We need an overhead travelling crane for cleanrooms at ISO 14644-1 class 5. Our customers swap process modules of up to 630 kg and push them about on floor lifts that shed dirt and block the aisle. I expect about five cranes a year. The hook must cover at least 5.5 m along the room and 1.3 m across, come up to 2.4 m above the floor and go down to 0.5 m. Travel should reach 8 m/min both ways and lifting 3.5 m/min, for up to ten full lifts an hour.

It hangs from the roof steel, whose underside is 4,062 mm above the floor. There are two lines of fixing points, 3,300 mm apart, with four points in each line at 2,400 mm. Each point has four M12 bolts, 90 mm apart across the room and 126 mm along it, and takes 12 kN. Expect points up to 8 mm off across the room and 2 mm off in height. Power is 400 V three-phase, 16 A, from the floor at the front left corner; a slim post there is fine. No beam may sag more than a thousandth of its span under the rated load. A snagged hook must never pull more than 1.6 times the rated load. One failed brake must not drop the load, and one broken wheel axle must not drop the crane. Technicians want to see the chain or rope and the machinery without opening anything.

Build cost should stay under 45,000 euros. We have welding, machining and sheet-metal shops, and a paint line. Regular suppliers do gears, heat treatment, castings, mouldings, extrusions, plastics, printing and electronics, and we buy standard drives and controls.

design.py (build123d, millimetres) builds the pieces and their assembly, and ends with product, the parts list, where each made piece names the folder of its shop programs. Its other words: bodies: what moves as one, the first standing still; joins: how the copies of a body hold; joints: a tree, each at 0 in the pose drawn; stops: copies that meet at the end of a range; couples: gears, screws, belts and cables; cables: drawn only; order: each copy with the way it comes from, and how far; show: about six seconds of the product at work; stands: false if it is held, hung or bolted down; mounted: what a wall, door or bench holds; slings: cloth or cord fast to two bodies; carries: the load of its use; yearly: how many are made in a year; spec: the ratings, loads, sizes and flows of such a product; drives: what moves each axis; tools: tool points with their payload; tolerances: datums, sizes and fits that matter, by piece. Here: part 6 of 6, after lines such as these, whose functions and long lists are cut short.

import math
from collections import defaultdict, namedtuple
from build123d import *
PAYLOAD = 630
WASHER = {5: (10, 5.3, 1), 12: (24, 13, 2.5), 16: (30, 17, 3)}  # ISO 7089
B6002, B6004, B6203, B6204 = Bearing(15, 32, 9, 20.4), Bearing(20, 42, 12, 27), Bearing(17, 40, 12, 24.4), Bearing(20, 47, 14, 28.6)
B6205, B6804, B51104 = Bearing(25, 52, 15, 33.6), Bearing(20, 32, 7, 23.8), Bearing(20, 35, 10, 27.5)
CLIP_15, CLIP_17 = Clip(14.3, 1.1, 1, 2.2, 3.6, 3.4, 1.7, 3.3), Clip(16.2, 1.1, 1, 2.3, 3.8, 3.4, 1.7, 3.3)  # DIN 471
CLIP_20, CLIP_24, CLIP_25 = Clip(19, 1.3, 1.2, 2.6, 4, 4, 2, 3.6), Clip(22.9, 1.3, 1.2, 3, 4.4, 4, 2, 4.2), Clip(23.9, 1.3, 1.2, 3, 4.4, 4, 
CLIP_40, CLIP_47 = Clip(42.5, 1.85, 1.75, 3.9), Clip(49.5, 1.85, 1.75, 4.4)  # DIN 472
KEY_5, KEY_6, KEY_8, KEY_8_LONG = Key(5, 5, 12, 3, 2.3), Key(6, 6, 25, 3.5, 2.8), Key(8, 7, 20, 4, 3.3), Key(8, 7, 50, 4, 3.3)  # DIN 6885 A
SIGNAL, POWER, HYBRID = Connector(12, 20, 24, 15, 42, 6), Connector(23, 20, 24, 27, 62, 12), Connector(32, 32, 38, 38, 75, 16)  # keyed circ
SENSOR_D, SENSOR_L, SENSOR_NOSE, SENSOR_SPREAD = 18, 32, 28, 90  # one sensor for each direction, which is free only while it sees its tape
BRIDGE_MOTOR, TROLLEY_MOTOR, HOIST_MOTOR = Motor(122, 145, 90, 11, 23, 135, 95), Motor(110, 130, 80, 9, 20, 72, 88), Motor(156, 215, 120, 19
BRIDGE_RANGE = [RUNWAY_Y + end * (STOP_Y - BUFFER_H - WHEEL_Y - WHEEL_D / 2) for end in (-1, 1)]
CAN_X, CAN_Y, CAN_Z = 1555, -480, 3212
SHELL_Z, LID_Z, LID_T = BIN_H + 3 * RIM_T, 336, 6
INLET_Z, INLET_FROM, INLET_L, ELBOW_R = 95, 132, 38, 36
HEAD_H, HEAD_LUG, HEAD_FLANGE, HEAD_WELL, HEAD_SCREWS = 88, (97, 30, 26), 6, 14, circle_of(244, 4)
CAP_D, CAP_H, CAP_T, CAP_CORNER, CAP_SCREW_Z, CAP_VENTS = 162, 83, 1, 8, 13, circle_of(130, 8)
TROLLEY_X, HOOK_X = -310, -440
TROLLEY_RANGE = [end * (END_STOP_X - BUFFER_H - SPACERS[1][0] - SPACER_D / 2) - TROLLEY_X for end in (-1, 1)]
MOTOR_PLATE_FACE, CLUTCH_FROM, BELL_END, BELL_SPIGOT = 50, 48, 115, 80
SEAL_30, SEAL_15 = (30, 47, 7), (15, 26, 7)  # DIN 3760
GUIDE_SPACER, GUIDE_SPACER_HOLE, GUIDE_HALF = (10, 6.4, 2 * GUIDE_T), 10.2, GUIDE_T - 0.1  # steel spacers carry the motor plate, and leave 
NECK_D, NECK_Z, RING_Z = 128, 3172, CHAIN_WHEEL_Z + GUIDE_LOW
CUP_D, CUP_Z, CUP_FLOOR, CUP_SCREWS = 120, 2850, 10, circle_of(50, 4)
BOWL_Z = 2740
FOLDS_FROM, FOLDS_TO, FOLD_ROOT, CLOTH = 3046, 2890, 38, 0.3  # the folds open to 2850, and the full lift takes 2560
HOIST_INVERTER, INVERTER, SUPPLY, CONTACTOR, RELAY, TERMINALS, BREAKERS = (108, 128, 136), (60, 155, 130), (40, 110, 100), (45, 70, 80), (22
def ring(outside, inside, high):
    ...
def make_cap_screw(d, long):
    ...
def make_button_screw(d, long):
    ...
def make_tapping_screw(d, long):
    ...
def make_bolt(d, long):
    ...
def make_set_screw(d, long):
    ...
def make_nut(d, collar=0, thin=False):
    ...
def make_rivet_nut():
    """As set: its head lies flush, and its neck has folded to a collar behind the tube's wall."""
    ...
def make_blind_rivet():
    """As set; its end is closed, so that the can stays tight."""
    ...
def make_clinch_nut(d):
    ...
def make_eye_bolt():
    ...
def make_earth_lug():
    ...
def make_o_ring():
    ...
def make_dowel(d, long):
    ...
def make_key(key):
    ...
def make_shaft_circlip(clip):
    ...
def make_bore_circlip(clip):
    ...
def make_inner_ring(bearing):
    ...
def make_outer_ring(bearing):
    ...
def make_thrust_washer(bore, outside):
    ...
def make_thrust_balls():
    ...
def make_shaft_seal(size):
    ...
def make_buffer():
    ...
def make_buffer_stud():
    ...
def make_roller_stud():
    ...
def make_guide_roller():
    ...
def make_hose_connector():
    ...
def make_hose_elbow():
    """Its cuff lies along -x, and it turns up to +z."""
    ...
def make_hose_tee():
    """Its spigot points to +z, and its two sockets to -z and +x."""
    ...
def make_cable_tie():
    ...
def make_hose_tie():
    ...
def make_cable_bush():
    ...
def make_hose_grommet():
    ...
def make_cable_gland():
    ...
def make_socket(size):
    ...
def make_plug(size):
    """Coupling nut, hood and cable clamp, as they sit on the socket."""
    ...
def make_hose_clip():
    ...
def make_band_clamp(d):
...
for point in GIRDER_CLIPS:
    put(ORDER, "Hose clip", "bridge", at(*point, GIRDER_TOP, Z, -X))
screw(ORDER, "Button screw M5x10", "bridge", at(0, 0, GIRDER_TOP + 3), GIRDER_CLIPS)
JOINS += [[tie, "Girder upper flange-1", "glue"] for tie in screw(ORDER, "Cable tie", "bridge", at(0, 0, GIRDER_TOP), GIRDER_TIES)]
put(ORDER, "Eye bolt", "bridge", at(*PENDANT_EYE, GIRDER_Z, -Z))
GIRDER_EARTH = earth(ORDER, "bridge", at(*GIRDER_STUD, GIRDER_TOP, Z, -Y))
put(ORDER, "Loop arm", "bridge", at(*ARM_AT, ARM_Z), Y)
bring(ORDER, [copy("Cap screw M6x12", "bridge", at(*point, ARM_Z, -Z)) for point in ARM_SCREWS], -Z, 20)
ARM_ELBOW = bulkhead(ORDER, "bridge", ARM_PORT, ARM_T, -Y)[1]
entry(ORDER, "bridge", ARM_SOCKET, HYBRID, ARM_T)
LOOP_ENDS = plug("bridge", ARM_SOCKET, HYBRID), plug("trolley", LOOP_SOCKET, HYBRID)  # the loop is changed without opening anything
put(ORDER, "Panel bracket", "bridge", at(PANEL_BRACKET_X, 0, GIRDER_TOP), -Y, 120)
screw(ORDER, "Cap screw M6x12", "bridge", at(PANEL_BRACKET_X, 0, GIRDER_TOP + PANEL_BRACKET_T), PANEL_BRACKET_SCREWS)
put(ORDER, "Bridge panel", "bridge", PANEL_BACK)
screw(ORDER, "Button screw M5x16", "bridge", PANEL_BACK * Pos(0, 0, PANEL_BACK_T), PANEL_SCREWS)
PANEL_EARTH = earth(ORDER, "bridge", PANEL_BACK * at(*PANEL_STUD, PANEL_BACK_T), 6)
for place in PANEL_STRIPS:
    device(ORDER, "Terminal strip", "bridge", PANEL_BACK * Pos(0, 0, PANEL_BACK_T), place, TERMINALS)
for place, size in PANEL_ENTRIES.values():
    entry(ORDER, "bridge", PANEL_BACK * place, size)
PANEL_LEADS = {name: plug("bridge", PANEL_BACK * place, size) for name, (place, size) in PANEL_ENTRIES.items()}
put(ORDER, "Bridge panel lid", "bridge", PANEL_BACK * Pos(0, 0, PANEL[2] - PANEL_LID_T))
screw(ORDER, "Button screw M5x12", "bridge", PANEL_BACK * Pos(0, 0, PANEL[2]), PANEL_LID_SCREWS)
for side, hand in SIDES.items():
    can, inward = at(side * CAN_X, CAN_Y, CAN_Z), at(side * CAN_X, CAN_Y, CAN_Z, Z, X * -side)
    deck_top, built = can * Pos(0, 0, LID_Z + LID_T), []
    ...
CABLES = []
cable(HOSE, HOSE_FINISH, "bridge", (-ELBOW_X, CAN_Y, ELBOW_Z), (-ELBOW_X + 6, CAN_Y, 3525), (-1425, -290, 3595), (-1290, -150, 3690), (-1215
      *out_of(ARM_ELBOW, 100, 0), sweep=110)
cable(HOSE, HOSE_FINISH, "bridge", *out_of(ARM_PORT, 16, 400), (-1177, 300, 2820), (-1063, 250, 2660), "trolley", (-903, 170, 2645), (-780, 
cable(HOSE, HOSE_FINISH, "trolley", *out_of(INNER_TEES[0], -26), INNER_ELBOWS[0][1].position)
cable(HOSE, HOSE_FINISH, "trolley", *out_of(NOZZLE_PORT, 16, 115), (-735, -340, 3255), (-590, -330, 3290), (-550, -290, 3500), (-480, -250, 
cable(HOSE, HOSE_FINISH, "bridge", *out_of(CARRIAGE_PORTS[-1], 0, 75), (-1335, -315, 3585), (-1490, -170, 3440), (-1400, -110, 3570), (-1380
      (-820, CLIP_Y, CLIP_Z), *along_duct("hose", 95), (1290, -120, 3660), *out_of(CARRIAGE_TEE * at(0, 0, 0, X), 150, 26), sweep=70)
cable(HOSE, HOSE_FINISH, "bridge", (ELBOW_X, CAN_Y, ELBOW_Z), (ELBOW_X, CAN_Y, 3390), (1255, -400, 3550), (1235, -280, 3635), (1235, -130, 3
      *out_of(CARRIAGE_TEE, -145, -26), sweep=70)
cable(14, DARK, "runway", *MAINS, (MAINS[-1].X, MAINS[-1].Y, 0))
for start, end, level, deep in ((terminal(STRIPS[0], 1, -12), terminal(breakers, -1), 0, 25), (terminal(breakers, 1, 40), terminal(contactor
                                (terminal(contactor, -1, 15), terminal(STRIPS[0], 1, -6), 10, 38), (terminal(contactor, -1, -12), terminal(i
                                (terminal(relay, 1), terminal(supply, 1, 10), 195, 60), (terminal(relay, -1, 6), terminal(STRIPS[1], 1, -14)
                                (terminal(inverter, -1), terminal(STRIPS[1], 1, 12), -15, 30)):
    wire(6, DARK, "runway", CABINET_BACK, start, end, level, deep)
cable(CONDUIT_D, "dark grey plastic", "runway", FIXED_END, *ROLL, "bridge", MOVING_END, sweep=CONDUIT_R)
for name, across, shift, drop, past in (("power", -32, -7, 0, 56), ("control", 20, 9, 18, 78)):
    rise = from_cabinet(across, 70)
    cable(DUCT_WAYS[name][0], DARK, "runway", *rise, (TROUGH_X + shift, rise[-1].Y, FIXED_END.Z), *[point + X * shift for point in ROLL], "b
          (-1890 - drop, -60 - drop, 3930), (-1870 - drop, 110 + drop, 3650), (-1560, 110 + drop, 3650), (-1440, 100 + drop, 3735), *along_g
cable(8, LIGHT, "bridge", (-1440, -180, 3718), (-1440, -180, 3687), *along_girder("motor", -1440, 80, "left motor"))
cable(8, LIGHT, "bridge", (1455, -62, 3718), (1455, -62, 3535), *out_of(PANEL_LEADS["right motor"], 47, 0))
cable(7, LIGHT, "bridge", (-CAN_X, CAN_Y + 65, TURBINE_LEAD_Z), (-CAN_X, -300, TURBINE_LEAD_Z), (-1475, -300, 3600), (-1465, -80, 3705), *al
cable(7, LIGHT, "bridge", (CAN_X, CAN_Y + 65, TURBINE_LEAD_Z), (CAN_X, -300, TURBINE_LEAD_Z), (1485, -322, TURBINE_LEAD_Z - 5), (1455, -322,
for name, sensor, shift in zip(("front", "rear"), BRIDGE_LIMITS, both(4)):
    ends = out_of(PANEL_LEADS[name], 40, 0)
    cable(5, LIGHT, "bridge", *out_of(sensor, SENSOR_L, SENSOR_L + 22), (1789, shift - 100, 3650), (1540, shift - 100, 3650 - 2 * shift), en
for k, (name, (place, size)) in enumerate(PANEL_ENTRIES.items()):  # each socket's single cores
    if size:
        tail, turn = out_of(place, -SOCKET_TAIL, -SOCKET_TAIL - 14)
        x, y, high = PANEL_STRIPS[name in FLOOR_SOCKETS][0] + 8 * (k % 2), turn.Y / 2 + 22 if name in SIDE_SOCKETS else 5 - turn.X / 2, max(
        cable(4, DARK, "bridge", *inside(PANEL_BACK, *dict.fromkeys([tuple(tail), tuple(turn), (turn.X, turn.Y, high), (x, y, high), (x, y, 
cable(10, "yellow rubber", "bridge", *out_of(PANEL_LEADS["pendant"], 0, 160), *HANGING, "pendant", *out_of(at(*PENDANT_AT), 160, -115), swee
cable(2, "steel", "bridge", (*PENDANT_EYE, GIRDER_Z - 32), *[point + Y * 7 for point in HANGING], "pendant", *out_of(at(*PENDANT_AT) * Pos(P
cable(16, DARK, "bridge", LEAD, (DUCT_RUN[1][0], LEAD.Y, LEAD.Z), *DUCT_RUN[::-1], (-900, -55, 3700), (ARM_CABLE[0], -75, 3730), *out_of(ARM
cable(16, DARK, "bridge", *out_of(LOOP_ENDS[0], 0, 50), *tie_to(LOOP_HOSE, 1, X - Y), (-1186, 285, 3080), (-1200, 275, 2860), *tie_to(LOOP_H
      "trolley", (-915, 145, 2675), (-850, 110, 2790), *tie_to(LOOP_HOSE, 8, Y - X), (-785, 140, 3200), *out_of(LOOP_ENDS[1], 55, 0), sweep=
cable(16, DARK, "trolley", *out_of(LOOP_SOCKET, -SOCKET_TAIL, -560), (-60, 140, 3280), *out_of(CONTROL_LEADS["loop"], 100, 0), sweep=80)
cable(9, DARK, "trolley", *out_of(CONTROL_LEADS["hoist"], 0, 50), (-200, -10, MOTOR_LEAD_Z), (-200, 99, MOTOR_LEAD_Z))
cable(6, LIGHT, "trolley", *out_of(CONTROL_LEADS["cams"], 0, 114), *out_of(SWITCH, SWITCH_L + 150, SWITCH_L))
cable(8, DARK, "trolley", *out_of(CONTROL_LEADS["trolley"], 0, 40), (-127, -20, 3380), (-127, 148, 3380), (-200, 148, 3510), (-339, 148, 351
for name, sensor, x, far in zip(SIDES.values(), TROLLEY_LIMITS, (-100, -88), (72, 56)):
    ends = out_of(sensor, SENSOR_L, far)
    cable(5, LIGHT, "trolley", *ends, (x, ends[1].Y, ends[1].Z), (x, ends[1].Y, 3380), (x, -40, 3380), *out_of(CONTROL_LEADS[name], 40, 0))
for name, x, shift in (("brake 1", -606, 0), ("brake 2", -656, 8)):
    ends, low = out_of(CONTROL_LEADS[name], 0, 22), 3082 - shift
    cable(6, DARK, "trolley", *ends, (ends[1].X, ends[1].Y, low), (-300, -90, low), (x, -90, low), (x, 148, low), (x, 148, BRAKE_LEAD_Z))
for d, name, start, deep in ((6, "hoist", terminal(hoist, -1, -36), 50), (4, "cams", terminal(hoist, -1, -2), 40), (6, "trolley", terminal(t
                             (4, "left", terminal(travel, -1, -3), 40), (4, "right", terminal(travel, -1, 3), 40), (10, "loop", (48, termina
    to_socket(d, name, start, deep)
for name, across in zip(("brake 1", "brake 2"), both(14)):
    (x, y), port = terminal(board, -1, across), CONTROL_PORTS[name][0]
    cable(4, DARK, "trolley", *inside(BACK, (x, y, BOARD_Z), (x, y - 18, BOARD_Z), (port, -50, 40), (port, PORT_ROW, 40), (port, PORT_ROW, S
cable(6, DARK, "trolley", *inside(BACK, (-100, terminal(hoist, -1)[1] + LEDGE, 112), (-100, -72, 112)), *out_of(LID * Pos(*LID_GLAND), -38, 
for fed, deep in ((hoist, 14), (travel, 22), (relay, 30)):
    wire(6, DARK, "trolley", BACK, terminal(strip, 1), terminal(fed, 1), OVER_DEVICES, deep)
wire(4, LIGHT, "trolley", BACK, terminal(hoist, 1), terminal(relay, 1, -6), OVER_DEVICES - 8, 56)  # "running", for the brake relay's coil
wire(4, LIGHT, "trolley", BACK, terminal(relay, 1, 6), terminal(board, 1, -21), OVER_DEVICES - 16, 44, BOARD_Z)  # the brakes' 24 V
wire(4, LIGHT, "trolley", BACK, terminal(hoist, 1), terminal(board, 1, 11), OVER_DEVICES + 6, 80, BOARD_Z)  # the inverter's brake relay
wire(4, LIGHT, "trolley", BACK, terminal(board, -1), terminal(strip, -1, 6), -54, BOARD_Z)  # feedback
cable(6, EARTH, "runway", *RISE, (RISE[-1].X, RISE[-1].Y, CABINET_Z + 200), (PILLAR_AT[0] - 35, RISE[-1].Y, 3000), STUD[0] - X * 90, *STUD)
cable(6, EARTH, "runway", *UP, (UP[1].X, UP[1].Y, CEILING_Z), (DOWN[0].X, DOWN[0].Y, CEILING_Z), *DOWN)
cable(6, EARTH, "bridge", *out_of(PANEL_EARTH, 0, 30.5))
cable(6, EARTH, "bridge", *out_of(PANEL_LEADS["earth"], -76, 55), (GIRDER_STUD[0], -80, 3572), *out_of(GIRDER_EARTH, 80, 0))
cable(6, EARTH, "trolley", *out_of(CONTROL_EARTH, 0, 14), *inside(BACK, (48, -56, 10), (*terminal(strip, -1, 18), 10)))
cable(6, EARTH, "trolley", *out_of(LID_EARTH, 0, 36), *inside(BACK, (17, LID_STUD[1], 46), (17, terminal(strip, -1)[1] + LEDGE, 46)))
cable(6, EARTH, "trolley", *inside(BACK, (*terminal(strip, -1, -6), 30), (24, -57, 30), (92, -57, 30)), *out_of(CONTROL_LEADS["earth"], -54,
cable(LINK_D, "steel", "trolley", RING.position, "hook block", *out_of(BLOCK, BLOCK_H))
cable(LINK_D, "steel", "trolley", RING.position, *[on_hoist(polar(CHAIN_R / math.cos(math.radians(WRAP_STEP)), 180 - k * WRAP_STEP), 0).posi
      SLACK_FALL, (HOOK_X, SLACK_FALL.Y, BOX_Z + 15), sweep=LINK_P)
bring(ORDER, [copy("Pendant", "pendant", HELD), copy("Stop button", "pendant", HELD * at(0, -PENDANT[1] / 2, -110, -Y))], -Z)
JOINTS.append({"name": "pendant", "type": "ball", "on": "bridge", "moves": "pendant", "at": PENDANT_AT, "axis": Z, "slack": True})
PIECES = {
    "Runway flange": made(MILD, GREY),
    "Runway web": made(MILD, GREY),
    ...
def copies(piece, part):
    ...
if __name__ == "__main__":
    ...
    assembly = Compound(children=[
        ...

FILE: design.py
        *copies("Bridge reducer case", make_reducer_case()),  # Bridge reducer case
        *copies("Bridge reducer output", make_reducer_output()),  # Bridge reducer output
        *copies("Trolley reducer case", make_worm_case()),  # Trolley reducer case
        *copies("Trolley worm wheel", make_worm_wheel()),  # Trolley worm wheel
        *copies("Hoist motor housing", make_motor_housing(HOIST_MOTOR, BELL_SPIGOT)),  # Hoist motor housing
        *copies("Hoist motor stator", make_motor_stator(HOIST_MOTOR)),  # Hoist motor stator
        *copies("Hoist motor rotor", make_motor_rotor(HOIST_MOTOR, [(HOIST_MOTOR.shaft, HOIST_MOTOR.nose)])),  # Hoist motor rotor
        *copies("Slip clutch hub", make_clutch_hub()),  # Slip clutch hub
        *copies("Slip clutch drum", make_clutch_drum()),  # Slip clutch drum
        *copies("Hoist brake", make_brake_body()),  # Hoist brake
        *copies("Hoist brake disc", make_brake_disc()),  # Hoist brake disc
        *copies("Hoist limit switch", make_limit_switch()),  # Hoist limit switch
        *copies("Hoist limit cams", make_limit_switch_cams()),  # Hoist limit cams
        *copies("Expansion chamber", make_expansion_chamber()),  # Expansion chamber
        *copies("Chain fall", make_chain_fall()),  # Chain fall
        *copies("Chain stop", make_chain_stop()),  # Chain stop
        *copies("Slack chain", make_slack_chain()),  # Slack chain
        *copies("Bellows", make_bellows()),  # Bellows
        *copies("Neck band", make_band_clamp(NECK_D + CLOTH)),  # Neck band
        *copies("Cup band", make_band_clamp(CUP_D + CLOTH)),  # Cup band
        *copies("Hook", make_hook()),  # Hook
        *copies("Hook latch", make_hook_latch()),  # Hook latch
        *copies("Hook nut", make_hook_nut()),  # Hook nut
        *copies("Thrust housing washer", make_thrust_washer(B51104.bore + 1, B51104.outside)),  # Thrust housing washer
        *copies("Thrust balls", make_thrust_balls()),  # Thrust balls
        *copies("Thrust shaft washer", make_thrust_washer(B51104.bore, B51104.outside - 0.2)),  # Thrust shaft washer
        *copies("Hose elbow", make_hose_elbow()),  # Hose elbow
        *copies("Clamp ring", make_clamp_ring()),  # Clamp ring
        *copies("Clamp lever", make_clamp_lever()),  # Clamp lever
        *copies("Turbine", make_turbine()),  # Turbine
        *copies("Turbine rotor", make_turbine_rotor()),  # Turbine rotor
        *copies("Dust filter", make_dust_filter()),  # Dust filter
        *copies("Exhaust filter", make_exhaust_filter()),  # Exhaust filter
        *copies("Guide roller", make_guide_roller()),  # Guide roller
        *copies("Guide roller stud", make_roller_stud()),  # Guide roller stud
        *copies("Buffer", make_buffer()),  # Buffer
        *copies("Buffer stud", make_buffer_stud()),  # Buffer stud
        *copies("Carrier end", make_carrier_end()),  # Carrier end
        *copies("Supply pillar", make_supply_pillar()),  # Supply pillar
        *copies("Supply cabinet", make_supply_cabinet()),  # Supply cabinet
        *copies("Cabinet door", make_cabinet_door()),  # Cabinet door
        *copies("Isolator handle", make_isolator_handle()),  # Isolator handle
        *copies("Pendant", make_pendant()),  # Pendant
        *copies("Stop button", make_stop_button()),  # Stop button
        *copies("Limit sensor", make_sensor()),  # Limit sensor
        *copies("Limit reflector", make_reflector(TROLLEY_RANGE)),  # Limit reflector
        *copies("Runway reflector", make_reflector(BRIDGE_RANGE)),  # Runway reflector
        *copies("Bridge panel", make_bridge_panel()),  # Bridge panel
        *copies("Bridge panel lid", make_bridge_panel_lid()),  # Bridge panel lid
        *copies("Bridge inverter", make_device(INVERTER)),  # Bridge inverter
        *copies("Hoist inverter", make_device(HOIST_INVERTER)),  # Hoist inverter
        *copies("Trolley inverter", make_device(INVERTER)),  # Trolley inverter
        *copies("Power supply", make_device(SUPPLY)),  # Power supply
        *copies("Terminal strip", make_device(TERMINALS)),  # Terminal strip
        *copies("Main contactor", make_device(CONTACTOR)),  # Main contactor
        *copies("Safety relay", make_device(RELAY)),  # Safety relay
        *copies("Brake relay", make_device(RELAY)),  # Brake relay
        *copies("Circuit breakers", make_device(BREAKERS)),  # Circuit breakers
        *copies("Braking resistor", make_braking_resistor()),  # Braking resistor
        *copies("Resistor terminals", make_resistor_terminals()),  # Resistor terminals
        *copies("Hose connector", make_hose_connector()),  # Hose connector
        *copies("Hose tee", make_hose_tee()),  # Hose tee
        *copies("Cable tie", make_cable_tie()),  # Cable tie
        *copies("Hose tie", make_hose_tie()),  # Hose tie
        *copies("Earth lug", make_earth_lug()),  # Earth lug
        *copies("Eye bolt", make_eye_bolt()),  # Eye bolt

        *copies("Rivet nut M5", make_rivet_nut()),  # Rivet nut M5
        *copies("Blind rivet", make_blind_rivet()),  # Blind rivet
        *copies("Clinch nut M4", make_clinch_nut(4)),  # Clinch nut M4
        *copies("Clinch nut M5", make_clinch_nut(5)),  # Clinch nut M5
        *copies("Head seal", make_o_ring()),  # Head seal
        *copies("Cable gland", make_cable_gland()),  # Cable gland
        *copies("Socket M12", make_socket(SIGNAL)),  # Socket M12
        *copies("Plug M12", make_plug(SIGNAL)),  # Plug M12
        *copies("Socket M23", make_socket(POWER)),  # Socket M23
        *copies("Plug M23", make_plug(POWER)),  # Plug M23
        *copies("Socket M32", make_socket(HYBRID)),  # Socket M32
        *copies("Plug M32", make_plug(HYBRID)),  # Plug M32
        *copies("Locknut M18", make_nut(SENSOR_D)),  # Locknut M18
        *copies("Locknut M20", make_nut(20)),  # Locknut M20
        *copies("Locknut M32", make_nut(32)),  # Locknut M32
        *copies("Cable grommet", make_cable_bush()),  # Cable grommet
        *copies("Hose grommet", make_hose_grommet()),  # Hose grommet
        *copies("Hose clip", make_hose_clip()),  # Hose clip
        *copies("Standoff M3x10", make_standoff()),  # Standoff M3x10
        *copies("Guide spacer", ring(*GUIDE_SPACER)),  # Guide spacer
        *copies("Shaft seal 30", make_shaft_seal(SEAL_30)),  # Shaft seal 30
        *copies("Shaft seal 15", make_shaft_seal(SEAL_15)),  # Shaft seal 15
        *copies("Bearing 6002 inner ring", make_inner_ring(B6002)),  # Bearing 6002 inner ring
        *copies("Bearing 6002 outer ring", make_outer_ring(B6002)),  # Bearing 6002 outer ring
        *copies("Bearing 6004 inner ring", make_inner_ring(B6004)),  # Bearing 6004 inner ring
        *copies("Bearing 6004 outer ring", make_outer_ring(B6004)),  # Bearing 6004 outer ring
        *copies("Bearing 6203 inner ring", make_inner_ring(B6203)),  # Bearing 6203 inner ring
        *copies("Bearing 6203 outer ring", make_outer_ring(B6203)),  # Bearing 6203 outer ring
        *copies("Bearing 6204 inner ring", make_inner_ring(B6204)),  # Bearing 6204 inner ring
        *copies("Bearing 6204 outer ring", make_outer_ring(B6204)),  # Bearing 6204 outer ring
        *copies("Bearing 6205 inner ring", make_inner_ring(B6205)),  # Bearing 6205 inner ring
        *copies("Bearing 6205 outer ring", make_outer_ring(B6205)),  # Bearing 6205 outer ring
        *copies("Bearing 6804 inner ring", make_inner_ring(B6804)),  # Bearing 6804 inner ring
        *copies("Bearing 6804 outer ring", make_outer_ring(B6804)),  # Bearing 6804 outer ring
        *copies("Shaft circlip 15", make_shaft_circlip(CLIP_15)),  # Shaft circlip 15
        *copies("Shaft circlip 17", make_shaft_circlip(CLIP_17)),  # Shaft circlip 17
        *copies("Shaft circlip 20", make_shaft_circlip(CLIP_20)),  # Shaft circlip 20
        *copies("Shaft circlip 24", make_shaft_circlip(CLIP_24)),  # Shaft circlip 24
        *copies("Shaft circlip 25", make_shaft_circlip(CLIP_25)),  # Shaft circlip 25
        *copies("Bore circlip 40", make_bore_circlip(CLIP_40)),  # Bore circlip 40
        *copies("Bore circlip 47", make_bore_circlip(CLIP_47)),  # Bore circlip 47
        *copies("Key 5x5x12", make_key(KEY_5)),  # Key 5x5x12
        *copies("Key 6x6x25", make_key(KEY_6)),  # Key 6x6x25
        *copies("Key 8x7x20", make_key(KEY_8)),  # Key 8x7x20
        *copies("Key 8x7x50", make_key(KEY_8_LONG)),  # Key 8x7x50
        *copies("Cap screw M3x6", make_cap_screw(3, 6)),  # Cap screw M3x6
        *copies("Cap screw M4x50", make_cap_screw(4, 50)),  # Cap screw M4x50
        *copies("Cap screw M5x110", make_cap_screw(5, 110)),  # Cap screw M5x110
        *copies("Cap screw M6x12", make_cap_screw(6, 12)),  # Cap screw M6x12
        *copies("Cap screw M6x16", make_cap_screw(6, 16)),  # Cap screw M6x16
        *copies("Cap screw M6x20", make_cap_screw(6, 20)),  # Cap screw M6x20
        *copies("Cap screw M6x25", make_cap_screw(6, 25)),  # Cap screw M6x25
        *copies("Cap screw M6x40", make_cap_screw(6, 40)),  # Cap screw M6x40
        *copies("Cap screw M6x60", make_cap_screw(6, 60)),  # Cap screw M6x60
        *copies("Cap screw M6x90", make_cap_screw(6, 90)),  # Cap screw M6x90
        *copies("Cap screw M8x25", make_cap_screw(8, 25)),  # Cap screw M8x25
        *copies("Cap screw M8x70", make_cap_screw(8, 70)),  # Cap screw M8x70
        *copies("Cap screw M10x30", make_cap_screw(10, 30)),  # Cap screw M10x30
        *copies("Cap screw M12x30", make_cap_screw(12, 30)),  # Cap screw M12x30
        *copies("Cap screw M12x100", make_cap_screw(12, 100)),  # Cap screw M12x100
        *copies("Anti-drop screw M16x60", make_cap_screw(16, 60)),  # Anti-drop screw M16x60
        *copies("Button screw M4x8", make_button_screw(4, 8)),  # Button screw M4x8
        *copies("Button screw M5x6", make_button_screw(5, 6)),  # Button screw M5x6
        *copies("Button screw M5x8", make_button_screw(5, 8)),  # Button screw M5x8
        *copies("Button screw M5x10", make_button_screw(5, 10)),  # Button screw M5x10
        *copies("Button screw M5x12", make_button_screw(5, 12)),  # Button screw M5x12
        *copies("Button screw M5x16", make_button_screw(5, 16)),  # Button screw M5x16
        *copies("Tapping screw 4.2x9.5", make_tapping_screw(4.2, 9.5)),  # Tapping screw 4.2x9.5
        *copies("Tapping screw 4.2x22", make_tapping_screw(4.2, 22)),  # Tapping screw 4.2x22
        *copies("Bolt M10x25", make_bolt(10, 25)),  # Bolt M10x25
        *copies("Bolt M10x30", make_bolt(10, 30)),  # Bolt M10x30
        *copies("Bolt M12x25", make_bolt(12, 25)),  # Bolt M12x25
        *copies("Set screw M5x6", make_set_screw(5, 6)),  # Set screw M5x6
        *copies("Set screw M8x12", make_set_screw(8, 12)),  # Set screw M8x12
        *copies("Dowel 5x16", make_dowel(5, 16)),  # Dowel 5x16
        *copies("Dowel 8x24", make_dowel(8, 24)),  # Dowel 8x24
        *copies("Dowel 8x80", make_dowel(8, 80)),  # Dowel 8x80
        *copies("Sealing washer M5", ring(*WASHER[5])),  # Sealing washer M5
        *copies("Washer M12", ring(*WASHER[12])),  # Washer M12
        *copies("Washer M16", ring(*WASHER[16])),  # Washer M16
        *copies("Nut M5", make_nut(5)),  # Nut M5
        *copies("Nut M10", make_nut(10)),  # Nut M10
        *copies("Thin nut M16", make_nut(16, thin=True)),  # Thin nut M16
        *copies("Fine nut M16", make_nut(16, thin=True)),  # Fine nut M16
        *copies("Locknut M16", make_nut(16, 4.8)),  # Locknut M16
    ])

product = {
    "name": "Cleanroom bridge crane, 630 kg",
    "yearly": 5,
    "pieces": {name: piece if "bought" in piece else {"folder": name.lower().replace(" ", "_"), **piece} for name, piece in PIECES.items()},
    "bodies": BODIES,
    "joins": JOINS,
    "joints": JOINTS,
    "stops": STOPS,
    "couples": COUPLES,
    "slings": [["Bellows-1", "trolley", "hook block"]],
    "drives": DRIVES,
    "tools": [{"on": "Hook-1", "at": [HOOK_X, 0, BOWL_Z - 21], "payload_kg": PAYLOAD}],

    # Rails: 400 V three-phase with neutral and earth, by the 14 mm cable (5G2.5) to the cabinet's isolator, 10 A breaker and main contactor (12 A); all axes and both turbines draw 8 A at most.
    #   230 V, 1.8 A for each turbine, from a 4 A fuse terminal in the bridge panel by a 7 mm cable (3G1.5). Each inverter has fuse terminals too: 6 A for the hoist, 4 A for the others.
    #   24 V 5 A from the cabinet's power supply (2 A breaker): 0.5 A for the controls, and 3.7 A for all five brakes through the contactor's fourth pole.
    # The carrier holds the 16 mm power cable (5G1.5, a screened 3 x 1 for the bridge motors, 3 x 1.5 for 24 V, the brakes' 24 V and 0 V) and the 12 mm control cable (19 x 0.5:
    #   4 stop button, 2 bridge commands, 2 limits, 4 encoder, 1 motor heat, 1 bridge brakes, 2 torque-off, 1 resistor heat, 1 brake relay's feedback, 1 spare). The bridge panel only joins them up.
    # The 16 mm loop has 4G1.5, the same 3 x 1.5, and 12 x 0.5: 4 commands, 2 torque-off, 1 resistor heat, 1 brake relay's feedback, 4 spare.
    # Bridge motors, 0.6 A each and 1.1 A peak: bridge inverter (1.9 A, 2.8 A peak), an 8 mm hybrid cable each with brake (the inverter's relay), encoder and thermal switch; either switch trips the inverter.
    # Trolley motor, 0.35 A and 0.7 A peak: trolley inverter (1.2 A), an 8 mm hybrid cable with brake, encoder and thermal switch.
    # Limit sensors: the forward and the reverse enable of their inverters, a 5 mm cable each; dirt, a lost tape or a broken core stops that direction.
    # Hoist motor, 2.7 A and 4 A peak: hoist inverter (4.1 A, 6 A peak), a 9 mm cable (4G1.5 and its thermal switch). Hoist limit switch and its encoder: that inverter's inputs, a 6 mm cable.
    # Braking resistor: the hoist inverter's chopper, a 6 mm cable of five cores; its thermal switch lies in the main contactor's coil circuit.
    # Hoist brakes, 24 V 1.1 A and a 6 mm cable each, are switched twice: at plus by the brake relay, which needs a pendant button and the inverter's "running", and at minus by the brake board,
    #   from the inverter's brake relay. The inverter reads the board's feedback before each lift, and a stuck brake relay keeps the safety relay from resetting.
    # Stop button: two channels in the yellow 10 mm lead to the safety relay, which drops the three inverters' torque and the contactor, and with it 400 V and the supply of all brakes.
    "cables": CABLES,
    "order": ORDER,
    "tolerances": {"together": [["Girder seat", "Carriage saddle"]]},  # each saddle is bolted to the welded girder, reamed with its seat, marked, and taken off for cleaning
    "show": [{"move": {"bridge": -1800, "trolley": 1000}, "seconds": 2}, {"move": {"chain wheel": 3000}, "seconds": 1.5}, {"move": {"hook": 90}, "seconds": 0.5},
             {"move": {"chain wheel": 0}, "seconds": 1.5}, {"move": {"bridge": 0, "trolley": 0, "hook": 0}, "seconds": 2}],
    "carries": [{"on": ["Hook-1"], "newtons": round(PAYLOAD * 9.81)}],
    "stands": False,
    "mounted": MOUNTED,
    "spec": {"grams": 750000,
             "volts": 400,
             "flows": [{"of": "air", "bar": 0.15, "bore": 20, "in": [CAN_X - INLET_FROM - INLET_L / 2, CAN_Y, CAN_Z + INLET_Z],
                        "out": [CAN_X + CAP_VENTS[0][0], CAN_Y + CAP_VENTS[0][1], CAN_Z + LID_Z + LID_T + HEAD_H + CAP_H - 3 * CAP_T]}]},
}
